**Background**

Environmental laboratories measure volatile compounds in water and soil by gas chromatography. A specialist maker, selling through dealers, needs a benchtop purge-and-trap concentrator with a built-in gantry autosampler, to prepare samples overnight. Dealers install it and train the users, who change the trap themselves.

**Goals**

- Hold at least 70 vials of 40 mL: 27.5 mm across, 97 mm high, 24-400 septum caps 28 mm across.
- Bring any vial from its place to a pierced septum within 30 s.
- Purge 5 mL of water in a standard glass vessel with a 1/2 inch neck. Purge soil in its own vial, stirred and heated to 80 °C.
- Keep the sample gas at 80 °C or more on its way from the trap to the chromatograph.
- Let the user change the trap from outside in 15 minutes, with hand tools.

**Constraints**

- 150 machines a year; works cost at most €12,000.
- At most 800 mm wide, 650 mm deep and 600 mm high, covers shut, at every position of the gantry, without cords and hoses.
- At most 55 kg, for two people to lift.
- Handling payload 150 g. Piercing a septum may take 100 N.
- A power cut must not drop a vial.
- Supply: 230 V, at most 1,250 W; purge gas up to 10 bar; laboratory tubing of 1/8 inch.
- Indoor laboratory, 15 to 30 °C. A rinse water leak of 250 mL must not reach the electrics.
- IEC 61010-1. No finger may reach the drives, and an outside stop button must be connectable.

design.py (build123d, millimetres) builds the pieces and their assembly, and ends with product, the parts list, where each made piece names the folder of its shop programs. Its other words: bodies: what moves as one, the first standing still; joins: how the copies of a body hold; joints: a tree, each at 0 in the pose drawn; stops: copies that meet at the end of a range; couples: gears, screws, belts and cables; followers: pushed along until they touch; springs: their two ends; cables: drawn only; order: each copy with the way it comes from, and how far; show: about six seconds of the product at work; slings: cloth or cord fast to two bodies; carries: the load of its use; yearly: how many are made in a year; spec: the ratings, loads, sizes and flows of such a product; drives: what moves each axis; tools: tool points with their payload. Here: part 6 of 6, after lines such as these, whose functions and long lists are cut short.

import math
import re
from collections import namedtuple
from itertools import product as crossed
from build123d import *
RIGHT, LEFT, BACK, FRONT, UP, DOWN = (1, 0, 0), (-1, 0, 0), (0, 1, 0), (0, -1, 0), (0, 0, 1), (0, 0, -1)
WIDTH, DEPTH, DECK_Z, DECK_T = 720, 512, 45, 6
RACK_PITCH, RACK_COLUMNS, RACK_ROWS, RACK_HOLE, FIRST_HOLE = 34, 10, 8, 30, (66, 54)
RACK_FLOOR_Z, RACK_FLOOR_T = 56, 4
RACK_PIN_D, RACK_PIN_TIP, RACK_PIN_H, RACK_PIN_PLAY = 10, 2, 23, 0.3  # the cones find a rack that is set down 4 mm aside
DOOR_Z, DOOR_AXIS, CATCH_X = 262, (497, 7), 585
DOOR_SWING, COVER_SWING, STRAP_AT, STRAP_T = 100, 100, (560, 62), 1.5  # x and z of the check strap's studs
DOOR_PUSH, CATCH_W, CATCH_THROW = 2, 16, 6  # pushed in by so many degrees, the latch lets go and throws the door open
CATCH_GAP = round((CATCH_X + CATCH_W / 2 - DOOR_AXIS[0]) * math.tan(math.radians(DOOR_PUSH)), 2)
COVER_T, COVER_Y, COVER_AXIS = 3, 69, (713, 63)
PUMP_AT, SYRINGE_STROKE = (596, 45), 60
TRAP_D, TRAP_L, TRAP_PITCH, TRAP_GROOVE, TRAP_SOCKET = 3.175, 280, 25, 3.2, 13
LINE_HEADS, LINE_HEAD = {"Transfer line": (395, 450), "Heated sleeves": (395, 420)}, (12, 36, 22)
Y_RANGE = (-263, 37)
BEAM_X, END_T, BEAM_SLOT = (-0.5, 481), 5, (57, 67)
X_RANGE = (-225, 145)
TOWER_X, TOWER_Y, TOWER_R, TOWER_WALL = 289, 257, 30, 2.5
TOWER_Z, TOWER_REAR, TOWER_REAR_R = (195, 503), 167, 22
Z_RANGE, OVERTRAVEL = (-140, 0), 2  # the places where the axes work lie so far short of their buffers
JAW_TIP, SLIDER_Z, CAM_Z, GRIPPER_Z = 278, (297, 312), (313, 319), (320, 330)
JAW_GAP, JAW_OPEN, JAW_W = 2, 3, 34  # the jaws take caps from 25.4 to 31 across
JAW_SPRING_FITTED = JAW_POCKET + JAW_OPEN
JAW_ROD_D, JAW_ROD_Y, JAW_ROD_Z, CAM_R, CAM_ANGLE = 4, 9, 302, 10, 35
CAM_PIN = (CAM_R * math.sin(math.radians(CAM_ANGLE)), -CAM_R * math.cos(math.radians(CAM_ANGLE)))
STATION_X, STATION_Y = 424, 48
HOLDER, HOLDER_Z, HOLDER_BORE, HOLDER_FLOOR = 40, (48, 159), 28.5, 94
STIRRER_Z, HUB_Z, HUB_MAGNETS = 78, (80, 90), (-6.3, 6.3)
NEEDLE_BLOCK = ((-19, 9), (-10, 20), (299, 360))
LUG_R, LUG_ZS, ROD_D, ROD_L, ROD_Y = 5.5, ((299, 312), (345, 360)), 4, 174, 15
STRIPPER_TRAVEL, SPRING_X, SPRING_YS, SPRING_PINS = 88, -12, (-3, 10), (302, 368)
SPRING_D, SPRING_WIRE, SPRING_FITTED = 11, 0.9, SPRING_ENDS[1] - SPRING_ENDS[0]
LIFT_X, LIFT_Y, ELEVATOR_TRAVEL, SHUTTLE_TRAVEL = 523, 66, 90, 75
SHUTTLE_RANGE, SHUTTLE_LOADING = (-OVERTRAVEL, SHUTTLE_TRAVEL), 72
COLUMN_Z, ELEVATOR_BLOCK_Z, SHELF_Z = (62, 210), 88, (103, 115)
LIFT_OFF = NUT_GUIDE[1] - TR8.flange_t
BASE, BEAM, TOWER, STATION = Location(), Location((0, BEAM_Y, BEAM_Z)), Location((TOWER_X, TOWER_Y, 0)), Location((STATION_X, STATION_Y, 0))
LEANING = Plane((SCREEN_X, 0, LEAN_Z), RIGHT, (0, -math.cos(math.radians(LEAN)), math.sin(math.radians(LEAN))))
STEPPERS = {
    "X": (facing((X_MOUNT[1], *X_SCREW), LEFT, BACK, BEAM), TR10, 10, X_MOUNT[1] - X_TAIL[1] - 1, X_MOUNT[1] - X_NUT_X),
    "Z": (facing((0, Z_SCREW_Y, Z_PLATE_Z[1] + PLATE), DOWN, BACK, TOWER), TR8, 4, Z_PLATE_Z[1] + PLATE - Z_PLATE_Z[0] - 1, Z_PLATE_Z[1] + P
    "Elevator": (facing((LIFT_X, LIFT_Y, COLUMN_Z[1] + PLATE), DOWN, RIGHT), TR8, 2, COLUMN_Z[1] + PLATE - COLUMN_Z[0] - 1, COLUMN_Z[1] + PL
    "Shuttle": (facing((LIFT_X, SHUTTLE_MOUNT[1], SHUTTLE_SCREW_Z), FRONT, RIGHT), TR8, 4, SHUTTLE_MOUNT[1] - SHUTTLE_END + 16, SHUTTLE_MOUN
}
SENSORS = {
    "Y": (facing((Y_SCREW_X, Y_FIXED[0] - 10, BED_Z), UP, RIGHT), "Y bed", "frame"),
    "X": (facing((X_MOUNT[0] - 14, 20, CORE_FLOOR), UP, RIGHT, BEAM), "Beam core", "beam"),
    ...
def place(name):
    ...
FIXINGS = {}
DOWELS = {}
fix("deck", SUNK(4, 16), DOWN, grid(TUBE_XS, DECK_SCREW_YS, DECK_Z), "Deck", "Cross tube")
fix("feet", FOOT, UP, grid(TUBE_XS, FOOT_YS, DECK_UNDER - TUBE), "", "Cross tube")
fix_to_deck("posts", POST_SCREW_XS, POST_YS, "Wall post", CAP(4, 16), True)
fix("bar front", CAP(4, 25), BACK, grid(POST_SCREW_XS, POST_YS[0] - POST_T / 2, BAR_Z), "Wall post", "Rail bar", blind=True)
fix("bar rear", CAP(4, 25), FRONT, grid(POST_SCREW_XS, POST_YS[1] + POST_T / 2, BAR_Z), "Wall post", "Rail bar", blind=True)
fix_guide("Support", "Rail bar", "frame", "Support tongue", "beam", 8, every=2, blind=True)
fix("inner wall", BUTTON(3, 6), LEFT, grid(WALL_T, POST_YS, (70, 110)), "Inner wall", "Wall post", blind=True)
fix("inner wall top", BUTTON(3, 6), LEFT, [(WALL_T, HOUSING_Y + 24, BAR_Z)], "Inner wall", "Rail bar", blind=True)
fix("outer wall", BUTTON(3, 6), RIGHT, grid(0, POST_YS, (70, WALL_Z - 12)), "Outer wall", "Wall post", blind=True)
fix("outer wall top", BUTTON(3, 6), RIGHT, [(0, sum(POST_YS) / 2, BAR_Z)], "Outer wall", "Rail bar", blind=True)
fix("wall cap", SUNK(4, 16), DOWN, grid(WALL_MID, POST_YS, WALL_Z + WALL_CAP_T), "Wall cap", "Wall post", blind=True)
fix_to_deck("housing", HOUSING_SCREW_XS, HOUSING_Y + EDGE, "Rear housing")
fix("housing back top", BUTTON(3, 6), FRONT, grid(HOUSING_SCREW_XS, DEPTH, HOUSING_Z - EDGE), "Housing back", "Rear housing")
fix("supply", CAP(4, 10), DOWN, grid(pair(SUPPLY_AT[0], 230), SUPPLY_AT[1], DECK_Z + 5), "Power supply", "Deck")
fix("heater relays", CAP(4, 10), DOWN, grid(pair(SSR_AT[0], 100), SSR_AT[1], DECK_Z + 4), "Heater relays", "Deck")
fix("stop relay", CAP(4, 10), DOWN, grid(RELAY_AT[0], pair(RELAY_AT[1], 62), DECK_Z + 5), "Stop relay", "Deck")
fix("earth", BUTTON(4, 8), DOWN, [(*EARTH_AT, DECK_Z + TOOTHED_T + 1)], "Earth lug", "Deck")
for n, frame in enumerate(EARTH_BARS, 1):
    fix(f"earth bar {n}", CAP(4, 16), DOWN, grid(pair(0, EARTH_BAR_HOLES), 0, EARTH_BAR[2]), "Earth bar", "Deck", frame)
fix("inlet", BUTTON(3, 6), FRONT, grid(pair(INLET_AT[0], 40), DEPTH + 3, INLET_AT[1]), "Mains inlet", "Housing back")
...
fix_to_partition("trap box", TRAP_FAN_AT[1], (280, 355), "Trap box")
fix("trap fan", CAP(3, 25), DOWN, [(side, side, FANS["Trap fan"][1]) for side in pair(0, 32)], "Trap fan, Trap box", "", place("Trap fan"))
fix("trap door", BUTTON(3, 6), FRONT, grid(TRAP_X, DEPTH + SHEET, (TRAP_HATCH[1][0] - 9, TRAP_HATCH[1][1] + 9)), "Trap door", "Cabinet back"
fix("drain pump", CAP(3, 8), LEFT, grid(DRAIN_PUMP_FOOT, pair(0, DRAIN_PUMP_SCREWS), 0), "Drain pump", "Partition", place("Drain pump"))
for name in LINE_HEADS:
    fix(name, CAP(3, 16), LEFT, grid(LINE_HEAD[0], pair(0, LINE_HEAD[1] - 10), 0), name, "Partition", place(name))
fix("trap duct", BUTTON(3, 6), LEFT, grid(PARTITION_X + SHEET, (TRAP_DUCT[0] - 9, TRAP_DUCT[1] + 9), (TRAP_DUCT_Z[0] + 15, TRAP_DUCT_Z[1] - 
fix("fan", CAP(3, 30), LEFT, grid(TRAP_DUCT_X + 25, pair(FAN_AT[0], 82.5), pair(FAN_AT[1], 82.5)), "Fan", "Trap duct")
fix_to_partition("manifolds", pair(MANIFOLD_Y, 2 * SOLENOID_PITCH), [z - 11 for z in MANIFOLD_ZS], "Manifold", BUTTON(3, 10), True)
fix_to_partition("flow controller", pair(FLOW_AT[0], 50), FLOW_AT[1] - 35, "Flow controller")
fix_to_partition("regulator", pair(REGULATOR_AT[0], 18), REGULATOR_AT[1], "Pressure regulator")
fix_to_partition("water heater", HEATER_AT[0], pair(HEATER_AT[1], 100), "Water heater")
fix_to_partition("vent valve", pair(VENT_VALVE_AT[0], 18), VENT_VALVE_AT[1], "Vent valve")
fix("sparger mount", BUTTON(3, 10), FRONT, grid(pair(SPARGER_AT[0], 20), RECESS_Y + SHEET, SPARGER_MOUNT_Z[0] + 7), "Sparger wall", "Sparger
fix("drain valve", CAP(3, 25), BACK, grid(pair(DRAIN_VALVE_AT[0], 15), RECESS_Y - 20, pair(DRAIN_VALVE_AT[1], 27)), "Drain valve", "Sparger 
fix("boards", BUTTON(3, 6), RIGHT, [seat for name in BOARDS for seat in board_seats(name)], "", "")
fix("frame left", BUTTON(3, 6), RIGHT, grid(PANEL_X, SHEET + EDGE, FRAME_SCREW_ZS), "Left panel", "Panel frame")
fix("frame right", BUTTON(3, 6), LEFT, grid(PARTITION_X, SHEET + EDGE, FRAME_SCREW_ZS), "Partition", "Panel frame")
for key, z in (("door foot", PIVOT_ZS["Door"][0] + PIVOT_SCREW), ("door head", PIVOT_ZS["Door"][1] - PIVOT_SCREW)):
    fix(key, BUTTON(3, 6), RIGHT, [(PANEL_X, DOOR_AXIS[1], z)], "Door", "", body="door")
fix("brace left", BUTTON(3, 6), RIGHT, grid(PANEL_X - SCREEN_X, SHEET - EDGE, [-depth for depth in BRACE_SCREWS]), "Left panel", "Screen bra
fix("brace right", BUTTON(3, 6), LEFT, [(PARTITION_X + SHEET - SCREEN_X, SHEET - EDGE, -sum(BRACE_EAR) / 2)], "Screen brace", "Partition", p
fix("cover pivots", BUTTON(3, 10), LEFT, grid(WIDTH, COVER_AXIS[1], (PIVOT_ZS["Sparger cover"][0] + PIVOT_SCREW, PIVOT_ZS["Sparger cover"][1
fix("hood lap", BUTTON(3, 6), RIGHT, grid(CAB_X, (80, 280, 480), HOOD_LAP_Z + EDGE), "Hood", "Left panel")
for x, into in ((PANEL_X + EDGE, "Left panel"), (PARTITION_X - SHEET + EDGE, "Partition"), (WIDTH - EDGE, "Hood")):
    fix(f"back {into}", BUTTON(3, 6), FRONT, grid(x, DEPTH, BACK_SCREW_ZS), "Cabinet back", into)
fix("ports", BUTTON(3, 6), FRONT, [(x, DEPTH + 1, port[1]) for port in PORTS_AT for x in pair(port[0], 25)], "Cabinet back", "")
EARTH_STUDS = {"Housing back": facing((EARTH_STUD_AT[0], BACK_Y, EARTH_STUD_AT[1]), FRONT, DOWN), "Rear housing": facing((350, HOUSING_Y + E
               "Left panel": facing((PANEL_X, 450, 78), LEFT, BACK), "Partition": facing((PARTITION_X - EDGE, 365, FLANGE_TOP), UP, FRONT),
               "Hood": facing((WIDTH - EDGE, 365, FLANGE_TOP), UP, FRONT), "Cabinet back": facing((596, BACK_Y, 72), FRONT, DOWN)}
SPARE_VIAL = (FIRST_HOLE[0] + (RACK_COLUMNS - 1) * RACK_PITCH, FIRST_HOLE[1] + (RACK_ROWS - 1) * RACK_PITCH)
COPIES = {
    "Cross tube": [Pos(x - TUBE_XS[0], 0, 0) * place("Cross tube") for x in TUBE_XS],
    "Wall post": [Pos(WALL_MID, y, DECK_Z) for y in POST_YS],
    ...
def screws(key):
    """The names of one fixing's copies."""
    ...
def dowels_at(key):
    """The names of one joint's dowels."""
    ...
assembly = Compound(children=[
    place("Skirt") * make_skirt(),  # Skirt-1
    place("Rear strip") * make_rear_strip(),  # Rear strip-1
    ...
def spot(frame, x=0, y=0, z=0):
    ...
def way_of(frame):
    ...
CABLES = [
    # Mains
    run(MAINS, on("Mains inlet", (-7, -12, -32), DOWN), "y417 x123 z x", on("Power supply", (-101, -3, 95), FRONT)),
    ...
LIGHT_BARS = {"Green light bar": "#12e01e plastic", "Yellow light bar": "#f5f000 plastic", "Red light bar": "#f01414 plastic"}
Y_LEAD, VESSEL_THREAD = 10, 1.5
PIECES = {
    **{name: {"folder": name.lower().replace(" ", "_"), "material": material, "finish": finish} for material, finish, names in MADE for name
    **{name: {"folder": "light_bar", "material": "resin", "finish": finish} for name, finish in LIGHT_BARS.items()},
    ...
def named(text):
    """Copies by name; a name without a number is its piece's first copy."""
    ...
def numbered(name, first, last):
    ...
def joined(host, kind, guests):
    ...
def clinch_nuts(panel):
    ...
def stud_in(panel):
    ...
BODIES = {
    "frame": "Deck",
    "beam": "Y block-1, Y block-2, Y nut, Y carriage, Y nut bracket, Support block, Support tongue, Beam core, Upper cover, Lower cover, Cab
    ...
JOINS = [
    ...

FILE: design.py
    *joined("Sparger ferrule", "press", "Sparger"), *joined("Sorbent trap", "crimp", numbered("Trap union", 1, 2)),  # ferrules that their nuts squeeze onto the tubes, and that can be undone
]


def cam_turn(opening):
    """How far the cam turns to move each jaw so far."""
    return round(math.degrees(math.asin((CAM_PIN[0] + opening) / CAM_R)) - CAM_ANGLE, 2)


def joint(name, kind, on, moves, at, axis, span=None, **more):
    return {"name": name, "type": kind, "on": on, "moves": moves, "at": at, "axis": axis, **({"range": span} if span else {}), **more}


VALVE_TURN = 60
# Screw drives: joint, the bodies that it lies between, direction, range, lead, force (N), speed (mm/s), buffer and struck piece at each end
SCREW_DRIVES = {
    "Y": ("beam", "frame", "beam", BACK, Y_RANGE, Y_LEAD, 150, 150, ("Y front buffer", "Y rear buffer"), "Y nut bracket"),
    "X": ("tower", "beam", "tower", RIGHT, X_RANGE, STEPPERS["X"][2], 90, 150, ("X left buffer", "X right buffer"), "X nut bracket"),
    "Z": ("lift", "tower", "gripper", UP, Z_RANGE, STEPPERS["Z"][2], 120, 50, ("Z lower buffer", "Z upper buffer"), "Z carriage"),
    "Shuttle": ("shuttle", "frame", "shuttle", BACK, SHUTTLE_RANGE, STEPPERS["Shuttle"][2], 120, 50, ("shuttle front buffer", "shuttle rear buffer"), "Motor plate-2, Shuttle carriage"),
    "Elevator": ("elevator", "shuttle", "elevator nut", UP, (0, ELEVATOR_TRAVEL), STEPPERS["Elevator"][2], 150, 15, ("Elevator lower buffer", "Elevator upper buffer"), "Elevator carriage"),
}
JOINTS, STOPS, COUPLES, DRIVES = [], [], [], []
for axis, (name, on, moves, way, span, lead, force, speed, buffers, struck) in SCREW_DRIVES.items():
    JOINTS += [joint(name, "slide", on, moves, spot(place(f"{axis} block")), way, span), joint(f"{axis} rotor", "hinge", on, f"{axis} rotor", spot(place(f"{axis} motor")), way)]
    STOPS += [{"joint": name, "at": span[end], "between": [named(struck)[-end], *screws(buffers[end])]} for end in (0, 1)]
    COUPLES.append({"follows": f"{axis} rotor", "drive": name, "ratio": -360 / lead, "between": named(f"{axis} screw, {axis} nut"), "unit": True})
    DRIVES.append({"joint": name, "by": named(f"{axis} motor, {'Y rotor' if axis == 'Y' else axis + ' screw'}"), "rated": force, "peak": force, "speed": speed})
JOINTS += [
    joint("grip", "hinge", "gripper", "cam", spot(TOWER, z=CAM_Z[0]), UP, (cam_turn(-JAW_GAP), cam_turn(JAW_OPEN))),
    joint("right jaw", "slide", "gripper", "right jaw", spot(TOWER, 0, JAW_ROD_Y, JAW_ROD_Z), RIGHT, (-JAW_GAP, JAW_OPEN)),
    joint("left jaw", "slide", "gripper", "left jaw", spot(TOWER, 0, -JAW_ROD_Y, JAW_ROD_Z), LEFT, (-JAW_GAP, JAW_OPEN)),
    joint("stirrer", "hinge", "elevator", "stirrer", spot(STATION, z=STIRRER_Z), UP),
    joint("lift-off", "slide", "elevator nut", "elevator", [LIFT_X, LIFT_Y, SHELF_Z[0]], UP, (0, LIFT_OFF)),
    joint("stripper", "slide", "frame", "stripper", spot(STATION, 0, ROD_Y, sum(NEEDLE_BLOCK[2]) / 2), UP, (0, STRIPPER_TRAVEL)),
    joint("syringe", "slide", "frame", "plunger", spot(place("Syringe pump"), 0, -16, 100), DOWN, (0, SYRINGE_STROKE)),
    joint("valve", "hinge", "frame", "valve rotor", spot(place("Six-port valve")), UP, (0, VALVE_TURN)),
    joint("door", "hinge", "frame", "door", [*DOOR_AXIS, DECK_Z], DOWN, (-DOOR_PUSH, DOOR_SWING), holds_by="hand"),  # swings freely; the latch's magnet keeps it shut
    joint("catch", "slide", "frame", "catch plunger", spot(place("Door catch"), 0, 12, 6.5), BACK, (-CATCH_THROW, CATCH_GAP)),
    joint("cover", "hinge", "frame", "cover", [*COVER_AXIS, DECK_Z], UP, (0, COVER_SWING), holds_by="hand"),  # swings freely; its magnet keeps it shut against a steel post
]
STOPS += [{"joint": name, "at": at, "between": named(between)} for name, at, between in (
    ("right jaw", JAW_OPEN, "Jaw-1, Gripper body"), ("left jaw", JAW_OPEN, "Jaw-2, Gripper body"), ("stripper", 0, "Yoke, Needle block"), ("stripper", STRIPPER_TRAVEL, "Needle guide, Needle"),
    ("lift-off", 0, "Elevator carriage, Elevator nut"), ("lift-off", LIFT_OFF, f"{screws('Elevator nut')[0]}, Elevator nut"),
    ("door", -DOOR_PUSH, "Door, Door catch"), ("cover", 0, "Sparger cover, Partition"), ("cover", COVER_SWING, "Sparger cover, Hood"))]
DRIVES += [{"joint": name, "by": named(by), "rated": rated, "peak": rated, "speed": speed} for name, by, rated, speed in (
    ("grip", "Grip motor, Grip rotor", 0.3, 90), ("stirrer", "Stirrer motor, Stirrer rotor", 0.01, 3600), ("syringe", "Syringe pump, Plunger", 150, 10), ("valve", "Six-port valve, Valve rotor", 1, 200))]


# ---------------------------------------------------------------- Order of assembly

def put(names, way=UP, travel=520):
    return [{"put": named(names) if isinstance(names, str) else names, "from": way, "travel": travel}]


def led(names, *path):
    """Put in by several straight moves, given from its place outward."""
    return [{"put": named(names) if isinstance(names, str) else names, "path": path}]


def drive(*keys):
    return [step for key in keys for step in put(screws(key), way_of(FIXINGS[key].frames[0]), FIXINGS[key].length + 12)]


def press(key):
    return put(dowels_at(key), way_of(DOWELS[key].frames[0]), DOWELS[key].length + 12)


def bench(name, *steps):
    """Built aside, to be put in as one."""
    return [{"group": name, "steps": [step for part in steps for step in part]}]


def fit(name, way=UP, travel=520):
    return put([f"@{name}"], way, travel)


def clinched(panel):
    """A panel, and its nuts and stud pressed in."""
    nuts = clinch_nuts(panel)
    ways = dict.fromkeys(tuple(way_of(frame)) for frame in nuts.values())
    return put(panel) + [step for way in ways for step in put([nut for nut, frame in nuts.items() if tuple(way_of(frame)) == way], way, 25)] + studded(panel)


def studded(panel):
    """Its earth stud pressed in from outside, then washer, lug and nut."""
    if panel not in EARTH_STUDS:
        return []
    n, way = list(EARTH_STUDS).index(panel) + 1, way_of(EARTH_STUDS[panel])
    stack = (f"Toothed washer-{n + 1}", f"Earth lug-{n + 1}", f"Earth nut-{n}")
    return put(stud_in(panel), [-v for v in way], 15) + [step for copy in stack for step in put(copy, way, 15)]


def fitted(first, last):
    """Valve fittings, each screwed in along its own axis."""
    return [step for n in range(first, last + 1) for step in put(f"Valve fitting-{n}", way_of(COPIES["Valve fitting"][n - 1]), 12)]


def tied(*names):
    return [{"put": [name], "in_place": "tied"} for name in names]


def tail_set(name, holder, size, n, way, buffer, *first):
    return bench(name, put(holder), *first, put(f"Inner ring {size}-{n}, Outer ring {size}-{n}", way, 30), drive(buffer))


def motor_set(axis, mount, buffer):
    onto = led(mount, (-5, 0, 0), (0, 50, 0)) if axis == "X" else put(mount, way_of(STEPPERS[axis][0]))
    return bench(f"{axis} motor set", put(f"{axis} motor, {axis} screw, {axis} nut"), onto, drive(f"{axis} motor", buffer))

def upright_drive(axis, n):
    """The motor from above, or from the front into the elevator's slotted shelf; the tail bearing from below."""
    return [*motor_set(axis, f"Motor plate-{n}", f"{axis} upper buffer"), *fit(f"{axis} motor set", FRONT if axis == "Elevator" else UP), *drive(f"{axis} motor plate", f"{axis} nut"),
            *tail_set(f"{axis} tail set", f"Tail plate-{n}", "685", n, UP, f"{axis} lower buffer"), *fit(f"{axis} tail set", DOWN, 80), *drive(f"{axis} tail plate")]


def guide(axis, way, sensor):
    return [*press(f"{axis} rail"), *put(f"{axis} rail, {axis} block" + ", Y block-2" * (axis == "Y"), way, 120), *drive(f"{axis} rail"), *put(f"Optical sensor-{sensor}", way_of(SENSORS[axis][0]), 120), *drive(f"{axis} sensor")]


def jaw_set(n, inward, outward):
    return bench(f"jaw {n}", put(f"Jaw-{n}"), put(numbered("Jaw pad", 2 * n - 1, 2 * n), inward, 30), put(f"Jaw spring-{n}", outward, 30))


def pivot_set(n):
    """Its pin is pressed in on the bench."""
    return bench(f"pivot {n}", put(f"Pivot block-{n}"), put(f"Hinge pin-{n}", DOWN if n % 2 else UP, 30))


def pivot_in(n):
    return led([f"@pivot {n}"], (0, 0, 9 if n % 2 else -9), (0, -100, 0))


BASE_STEPS = [
    put("Skirt"), put(numbered("Cross tube", 1, 3)), put("Rear strip", BACK, 40), put(numbered("Rivet nut M4", 1, 9), UP, 20), put(numbered("Rivet nut M5", 1, 6), DOWN, 20),
    put("Deck"), drive("deck", "feet"), put([*numbered("Rack pin", 1, 2), *numbered("Panel pin", 1, 6)]),
    bench("wall frame", put("Rail bar"), put("Wall post-1", FRONT, 40), put("Wall post-2", BACK, 40), drive("bar front", "bar rear"), put("Support rail, Support block"), drive("Support rail"),
          put("Support tongue"), drive("Support block")),
    fit("wall frame"), drive("posts"), put("Inner wall"), drive("inner wall", "inner wall top"), put("Outer wall", LEFT, 60), drive("outer wall", "outer wall top"), put("Wall cap"), drive("wall cap"),
    put("Power supply, Heater relays, Stop relay, Toothed washer, Earth bar-1, Earth bar-2"), put("Earth lug"), drive("supply", "heater relays", "stop relay", "earth", "earth bar 1", "earth bar 2"),
    bench("left panel", clinched("Left panel"), put("Tube grommet", LEFT, 40)), fit("left panel"), drive("left panel"), put(numbered("Cable bush", 1, 2), RIGHT, 40), bench("housing", clinched("Rear housing")), fit("housing"), drive("housing"),
]
STATION_STEPS = [
    guide("Shuttle", UP, 5), motor_set("Shuttle", "Shuttle motor mount", "shuttle rear buffer"),
    bench("lift unit", put("Shuttle carriage"), fit("Shuttle motor set", BACK, 60), drive("Shuttle nut"), put("Elevator column", FRONT, 40), drive("column"), guide("Elevator", FRONT, 4),
          put("Elevator carriage", FRONT, 60), drive("Elevator block"), upright_drive("Elevator", 2)),
    led(["@lift unit"], (0, 0, 5), (22, 0, 0), (0, 0, 450)), drive("Shuttle block", "shuttle mount"),
    bench("stirrer", put("Stirrer motor, Stirrer rotor"), put("Magnet hub"), drive("hub"), put(numbered("Small magnet", 1, 2))),
    bench("holder", put("Elevator arm"), press("heater block"), press("arm"), put("Cable clip", LEFT, 20), fit("stirrer", UP, 60), drive("stirrer"), put(numbered("Heat break washer", 1, 2), FRONT, 40), put("Heater block", FRONT, 60),
          drive("heater block"), put("Cartridge heater"), put("Holder"), drive("holder"), put("Needle fitting-5", BACK, 30), put("Sample vial")),
]
Y_STEPS = [
    put("Y spine"), drive("spine"), put(numbered("Tie bracket", 3, 4), RIGHT, 60), drive("spine 1 tie bracket", "spine 2 tie bracket"),
    tail_set("Y tail set", "Y tail block", "686", 1, BACK, "Y front buffer", press("needle support")),
    bench("Y screw set", put("Y screw, Y nut"), put("Y nut bracket", FRONT), drive("Y nut")),
    bench("Y drive", put("Y bed"), guide("Y", UP, 1), fit("Y tail set"), drive("Y tail"), led(["@Y screw set"], (0, 9, 0), (0, 0, 80)), put("Y bearing block", BACK, 120), drive("Y bearing", "Y rear buffer"),
          put("Inner ring 608, Outer ring 608", BACK, 120), put("Bearing retainer", BACK, 120), drive("retainer"), put("Coupling", BACK, 120), put("Y motor mount"), drive("Y mount"),
          put("Y motor, Y rotor", BACK, 120), drive("Y motor", "coupling")),
    led(["@Y drive"], (3, 0, 0), (0, 0, 300)), drive("bed", "bed edge"),
]
GANTRY_STEPS = [
    jaw_set(1, LEFT, RIGHT), jaw_set(2, RIGHT, LEFT), bench("cam", put("Jaw cam"), put(numbered("Cam pin", 1, 2), DOWN, 20)),
    bench("gripper", put("Gripper body"), put("Grip motor, Grip rotor"), drive("grip motor"), fit("cam", DOWN, 40), drive("cam"), fit("jaw 1", DOWN, 40), fit("jaw 2", DOWN, 40),
          put(numbered("Jaw rod", 1, 2), LEFT, 60), put("Z carriage", BACK, 40), drive("gripper")),
    bench("bridge", put("Cable bridge"), put(numbered("Standoff", 15, 18), DOWN, 60), put("Tower board"), drive("tower board")),
    bench("Z drive", put("Z plate"), guide("Z", FRONT, 3), fit("gripper", FRONT, 80), drive("Z block"), upright_drive("Z", 1), fit("bridge", BACK, 60), drive("bridge")),
    bench("shell", put("Tower shell"), put("Cap bar", BACK, 40), put(", ".join(LIGHT_BARS), FRONT, 30), put("Light holder", BACK, 220), put("Light board", BACK, 220), drive("light board")),
    bench("right end", put("Right end plate"), put("Y carriage", RIGHT, 40), drive("Y carriage"), put("Loom plug", LEFT, 20)),
    tail_set("X tail set", "X tail block", "686", 2, RIGHT, "X left buffer"), motor_set("X", "X motor mount", "X right buffer"),
    bench("beam", put("Beam core"), put(numbered("Cable sleeve", 1, 2), BACK, 60), guide("X", FRONT, 2), put("X carriage", FRONT, 80), drive("X block"), put("X nut bracket", LEFT, 320), drive("X bracket"), fit("X motor set", RIGHT), drive("X mount", "X nut"),
          fit("X tail set", LEFT, 60), drive("X tail"), fit("right end", RIGHT, 60), drive("right end"), put("Upper cover"), drive("upper cover"), put("Lower cover", DOWN, 80), drive("lower cover"),
          put("Left end plate", LEFT, 40), drive("left end"), fit("Z drive"), drive("Z plate"), put("Cable duct", BACK, 80), drive("duct"), fit("shell"),
          drive(*[key for key in FIXINGS if key.startswith("shell")]), put("Tower cap"), drive("tower cap")),
    led(["@beam"], (0, 0, 3), (-55, 0, 0), (0, 0, 400)), drive("Y block", "Y bracket", "hanger"),
    bench("strip", clinched("Slot strip")), led(["@strip"], (0, 0, 10), (5, 0, 0), (0, 0, 200)), drive("slot strip"),
    put("Tie bracket-1"), drive("carriage tie bracket"), put("Tie bracket-2", RIGHT, 60), drive("panel tie bracket"), put(numbered("Nut", 5, 6), RIGHT, 20), tied(*numbered("Cable tie", 1, 4), *numbered("Short cable tie", 1, 2)),
]
NEEDLE_STEPS = [
    bench("stripper", put("Stripper plate"), put("Needle guide, Stripper rod-1, Stripper rod-2")),
    bench("needle", put("Needle"), *[put(f"{where} needle seal", DOWN, 160) for where in ("Upper", "Middle", "Lower")]),
    bench("support", put("Needle support"), press("needle block")),
    bench("needle head", put("Needle block"), put(numbered("Rod bush", 1, 2), DOWN, 30), put(numbered("Rod bush", 3, 4)), drive("plugs"), fit("needle"), put("Needle heater", BACK, 40),
          put(numbered("Needle fitting", 1, 4), RIGHT, 30), fit("support", RIGHT, 30), drive("needle block"), fit("stripper", DOWN, 200), put(numbered("Stripper spring", 1, 2)),
          put(numbered("Lower spring pin", 1, 2), LEFT, 30), put("Yoke"), drive("yoke front", "yoke rear"), put(numbered("Upper spring pin", 1, 2), LEFT, 30)),
    led(["@needle head"], (0, -4.5, 0), (-60, 0, 0), (0, -100, 0)), drive("needle support"),
]
CABINET_STEPS = [
    bench("trap duct", clinched("Trap duct")), bench("oven", clinched("Oven box")), bench("panel frame", clinched("Panel frame")), bench("hood", clinched("Hood")),
    bench("brace", clinched("Screen brace")), bench("oven lid", put("Oven lid"), put("Lid liner", LEFT, 40)),
    bench("valve", put("Six-port valve, Valve rotor"), fitted(5, 10)),
    bench("trap box", clinched("Trap box"), put("Lead grommet", FRONT, 20), led(numbered("Trap union", 1, 2), (0, 0, -16), (0, 60, 0)), put(numbered("Union nut", 9, 10), UP, 20),
          put(numbered("Trap spacer", 3, 4), BACK, 60), put("Trap heater", BACK, 60), drive("Trap heater"), put("Trap fan", DOWN, 40), drive("trap fan"), led(numbered("Nut", 7, 8), (0, 0, 6), (0, 60, 0))),
    bench("partition", clinched("Partition"), put(numbered("Cable bush", 3, 6), LEFT, 40), put(numbered("Standoff", 1, 14), RIGHT, 40), put("Standoff-19", LEFT, 40),
          fit("oven", RIGHT, 40), drive("oven"), put("Oven liner", RIGHT, 100), put("Soil valve", LEFT, 60), drive("soil valve"), fitted(1, 4), fit("valve", RIGHT, 100), drive("valve"),
          fit("oven lid", RIGHT, 40), drive("oven lid front", "oven lid rear"), fit("trap box", RIGHT, 100), drive("trap box"), put(numbered("Trap spacer", 1, 2), RIGHT, 100),
          put("Moisture trap, Drain pump, Manifold-1, Manifold-2, Flow controller, Pressure regulator, Water heater, Vent valve, Transfer line, Heated sleeves", RIGHT, 100),
          drive("Moisture trap", *LINE_HEADS, "drain pump", "manifolds", "flow controller", "regulator", "water heater", "vent valve"),
          put(numbered("Solenoid valve", 1, 8), RIGHT, 100), led(numbered("Tube fitting", 1, 8), (0, 0, 8), (100, 0, 0)),
          led(numbered("Tube fitting", 9, 10), (0, -8, 0), (100, 0, 0)), led(numbered("Tube fitting", 11, 12), (0, 8, 0), (100, 0, 0)), fit("trap duct", RIGHT, 100), drive("trap duct"), put("Fan", RIGHT, 60), drive("fan"),
          put("Main board, Stepper board, Valve board", LEFT, 40), drive("boards")),
    led(["@partition"], (0, 0, 17), (140, 0, 0)), drive("partition"), led("Drip pan", (0, 0, 8), (100, 0, 0)),
    bench("sparger glass", put("Sparger"), put("Ferrule nut"), put("Sparger ferrule, Arm stopper")),
    bench("sparger", put("Sparger mount"), fit("sparger glass", DOWN, 40), put("Tube fitting-13"), put("Mount heater", BACK, 40)),
    bench("sparger wall", clinched("Sparger wall"), put("Drain valve, Optical sensor-6", FRONT, 100), drive("drain valve", "Foam sensor"), put(numbered("Heat break washer", 3, 4), FRONT, 100),
          fit("sparger", FRONT, 100), drive("sparger mount"), put("Tube fitting-14", BACK, 40)),
    fit("sparger wall", RIGHT, 140), drive("sparger wall", "sparger wall edge"),
    bench("bay", clinched("Bay panel"), put("Weld stud-2", FRONT, 40), put("Door strap", FRONT, 40), led("Lock nut-2", (0, -9, 0), (40, 0, 0)), drive("shuttle front buffer"), put("Standard doser", FRONT, 40), drive("doser"), led(numbered("Standard vessel", 1, 3), (0, 0, -10), (0, -60, 0))),
    fit("bay"), drive("bay panel", "bay panel edge"), put("Syringe pump, Plunger", FRONT, 140), drive("pump"), put("Door catch, Catch plunger", FRONT, 40), drive("catch"), put("Door switch", FRONT, 40), drive("door switch"),
    put(numbered("Shutter spacer", 1, 3), LEFT, 40), put("Shutter", LEFT, 40), drive("shutter"), fit("holder", FRONT, 120), drive("arm"), tied(*numbered("Shelf cable tie", 1, 2)),
    put(numbered("Hinge washer", 1, 2), FRONT, 100), *[pivot_set(n) for n in range(1, 5)], pivot_in(1),
    bench("door", put("Door"), put("Weld stud-1", BACK, 100), put("Door magnet", BACK, 100), fit("pivot 2", BACK, 100), drive("door head")), fit("door", FRONT, 60), drive("door foot"),
    led("Lock nut-1", (0, 13, 0), (14.5, 0, 0), (0, 0, 460)),  # it is run on with the door open
    bench("front", put("Front panel"), fit("panel frame", BACK, 60), put("Display", [-v for v in way_of(LEANING.location)], 60)),
    fit("brace", FRONT, 120), drive("brace left", "brace right"), led(["@front"], (0, 0, 9), (0, -100, 0)), drive("frame left", "frame right"),
    pivot_in(3), pivot_in(4), bench("cover", put("Sparger cover"), put("Small magnet-3", BACK, 100)), fit("cover", FRONT, 100), drive("cover pivots"), fit("hood"), drive("hood lap"),
    bench("cabinet back", clinched("Cabinet back"), put(numbered("Data port", 1, 2), BACK, 40), drive("ports"), put(numbered("Nut", 1, 4), FRONT, 40),
          put(["Line gland-1", "Stop socket-1", *numbered("Bulkhead union", 1, 8)], BACK, 40), put(["Gland nut-1", "Socket nut-1", *numbered("Union nut", 1, 8)], FRONT, 40), put("Link plug", BACK, 40)),
    fit("cabinet back", BACK, 60), drive("back Left panel", "back Partition", "back Hood"),
    led("Sorbent trap", (0, 0, -TRAP_SOCKET - 1), (0, 80, 0)), put("Heater cover", BACK, 80), drive("heater cover"), put("Trap door", BACK, 40), drive("trap door"),  # as the user changes it
    bench("housing back", clinched("Housing back"), put("Mains inlet", BACK, 60), drive("inlet")), led(["@housing back"], (0, 0, 8), (0, 60, 0)), drive("housing back top"),
]
RACK_STEPS = [
    bench("rack", put("Rack shell"), put("Rack floor"), put(numbered("Rack post", 1, 4)), put("Rack plate"), drive("rack"), put("Waiting vial")),
    led(["@rack"], (0, 0, RACK_PIN_H + 2), (0, -340, 0)),
]

TO_VIAL = {"beam": SPARE_VIAL[1] - TOWER_Y, "tower": SPARE_VIAL[0] - TOWER_X}
TO_HOLDER = {"beam": STATION_Y + SHUTTLE_LOADING - TOWER_Y, "tower": STATION_X - TOWER_X}
JAWS_OPEN, PICK = cam_turn(JAW_OPEN - 0.3), Z_RANGE[0] + OVERTRAVEL  # the open fingers clear a cap that stands off centre in its hole, and its neighbours
SHOW = [
    {"move": {"beam": FIRST_HOLE[1] + RACK_PITCH - TOWER_Y, "tower": FIRST_HOLE[0] - TOWER_X}, "light": True, "seconds": 0.8},
    {"move": {"beam": FIRST_HOLE[1] - TOWER_Y, "tower": TO_VIAL["tower"]}, "seconds": 0.6},
    {"move": {**TO_VIAL, "grip": JAWS_OPEN, "shuttle": SHUTTLE_LOADING}, "seconds": 0.9},
    {"move": {"lift": PICK}, "seconds": 0.5}, {"move": {"grip": 0}, "seconds": 0.2}, {"move": {"lift": 0}, "seconds": 0.5},
    {"move": TO_HOLDER, "seconds": 0.7},
    {"move": {"lift": PICK + HOLDER_FLOOR - RACK_FLOOR_Z}, "seconds": 0.4}, {"move": {"grip": JAWS_OPEN}, "seconds": 0.2}, {"move": {"lift": 0}, "seconds": 0.4},
    {"move": {"beam": 0, "tower": 0, "grip": 0, "shuttle": 0}, "seconds": 0.7},
    {"move": {"elevator": ELEVATOR_TRAVEL - OVERTRAVEL}, "seconds": 0.7},
    {"move": {"stirrer": 720, "syringe": SYRINGE_STROKE, "valve": VALVE_TURN}, "seconds": 0.6},
    {"move": {"elevator": 0, "syringe": 0, "valve": 0}, "seconds": 0.6},
]

product = {
    "name": "Purge-and-trap concentrator with gantry autosampler",
    "yearly": 150,
    "pieces": PIECES,
    "bodies": {body: named(names) + [copy for key, f in FIXINGS.items() if f.body == body != "frame" for copy in screws(key)]
               + [copy for key, pins in DOWELS.items() if pins.body == body != "frame" for copy in dowels_at(key)] for body, names in BODIES.items()},
    "joins": JOINS,
    "joints": JOINTS,
    "stops": STOPS,
    "couples": COUPLES,
    "slings": [["Door strap-1", "frame", "door"]],
    "followers": [{"joint": name, "between": named(between), "toward": -1} for name, between in (
        ("right jaw", "Jaw-1, Cam pin-1"), ("left jaw", "Jaw-2, Cam pin-2"), ("lift-off", "Elevator carriage, Elevator nut"), ("stripper", "Stripper plate, Sample vial"), ("catch", "Catch plunger, Door"))],
    "springs": [*[{"copy": f"Stripper spring-{n}", "from": ["frame", spot(frame)], "to": ["stripper", spot(frame, z=SPRING_FITTED)]} for n, frame in enumerate(COPIES["Stripper spring"], 1)],
                *[{"copy": f"Jaw spring-{n}", "from": [jaw, spot(frame)], "to": ["gripper", spot(frame, z=JAW_SPRING_FITTED)]} for n, jaw, frame in zip((1, 2), ("right jaw", "left jaw"), COPIES["Jaw spring"])]],
    "drives": DRIVES,
    # 230 V, 6.3 A from the fused inlet: the power supply, and through the stop relay six heater relays (trap 400 W, dryer 100 W, oven 100 W, water 250 W, transfer line 80 W, sleeves 60 W).
    # Each of the five sleeves has its own earthed lead to their terminal box. There they lie in series, so that all take the same watts a metre, and the sensor sees a break in any.
    # The controller keeps the water heater off while the trap heats, so that the mains heaters take at most 740 W together.
    # 24 V, 13 A from the power supply: the main board 2 A, with display and flow controller, and through the stop relay's third pole pump and valve actuator;
    # through its second pole the valve board 5 A and the stepper board 6 A, which feeds the tower board 2 A. So a stop takes the power from all nine drives, all heaters and all solenoids.
    # 5 V, 1 A from a converter on each board: its controller and the encoders. The boards, display, pump, flow controller and valve actuator share one RS-485 bus.
    # Stepper board: four DRV8825 modules of 2.2 A for the Y, X, shuttle and elevator motors; each motor's encoder comes in its cable, each home sensor in one of its own.
    # Tower board: a DRV8825 for the Z motor, a DRV8871 for the grip motor, both encoders, the Z home sensor and the light board.
    # Valve board: a MOSFET for each of eleven solenoids, the doser's three, both fans, the drain pump, and the heaters of cup, needle block and sparger mount; their three sensors; the stirrer's speed line; the foam sensor.
    # Main board: the heater relays and their six sensors, the PC and GC ports, and the stop relay's coil, in series with the door's switch and the stop socket, which comes with its link plug and takes an outside stop button.
    # The door's switch drops the relay when the door opens; the controller drops it at the screen's stop key, or when an axis lags behind its encoder.
    # Earth: by wire from the inlet to the first bar, and from there to deck, supply, relays, the second bar and a stud on each panel that mains runs along; to each heater in its own cable.
    # Gas at 1.4 bar, upper manifold: valve 1 purges the sparger, 3 the inner needle, 5 presses on the vial by the outer needle, 7 blows the moisture trap dry. The flow controller reads the pressure.
    # The soil valve turns the outer needle from valve 5 to the moisture trap. The vent valve is open at rest; switched, it leads gas backward through the trap to bake it out, by valve 2 to the drain.
    # Liquid, lower manifold: valve 2 to the dip tube, 4 the inner needle, 6 the outer needle, 8 hot rinse water; the drain valve leads to waste.
    # The syringe reaches this manifold through the doser; its selector also draws blank water, and empties to a waste union of its own. A sample's first millilitres flush the gallery to the drain.
    # The needle is rinsed into the cup, which the drain pump empties to a third waste union; nothing from the cup passes the syringe, the doser or a manifold.
    # The sparger mount is kept at 90 C. The needle block is heated to 100 C for soil and for baking out, and is cold for water.
    # Homing: the elevator goes down first, which is free everywhere; then the shuttle goes forward. The shuttle runs only while the elevator's home sensor is on, and the cup rises only while the shuttle's is.
    # The six-port valve is drawn at desorb, with the moisture trap cut out and open to the vent; turned by 60 degrees it leads the dried gas through the sorbent trap to the vent.
    "cables": CABLES,
    "tools": [{"on": "Gripper body-1", "at": spot(TOWER, z=JAW_TIP + 7), "payload_kg": 0.15}],
    "carries": [{"on": ["Rack floor-1"], "newtons": 65}],  # 80 full vials
    "order": [step for steps in BASE_STEPS + STATION_STEPS + Y_STEPS + GANTRY_STEPS + NEEDLE_STEPS + CABINET_STEPS + RACK_STEPS for step in steps],
    "show": SHOW,
    "spec": {
        "size": [WIDTH - BEAM_X[0] + END_T, None, TOWER_Z[1]],
        "grams": 45000,
        "loads": [{"on": "Holder-1", "newtons": 100, "way": DOWN}, {"on": "Needle block-1", "newtons": 100, "way": UP}],  # the elevator's thrust on the needle
        "volts": 230, "watts": 1250,
        "hot": {"Cartridge heater-1": 100, "Needle heater-1": 100, "Mount heater-1": 90, "Water heater-1": 90, "Six-port valve-1": 150, "Moisture trap-1": 200, "Trap heater-1": 250, "Sorbent trap-1": 250},
    },
}
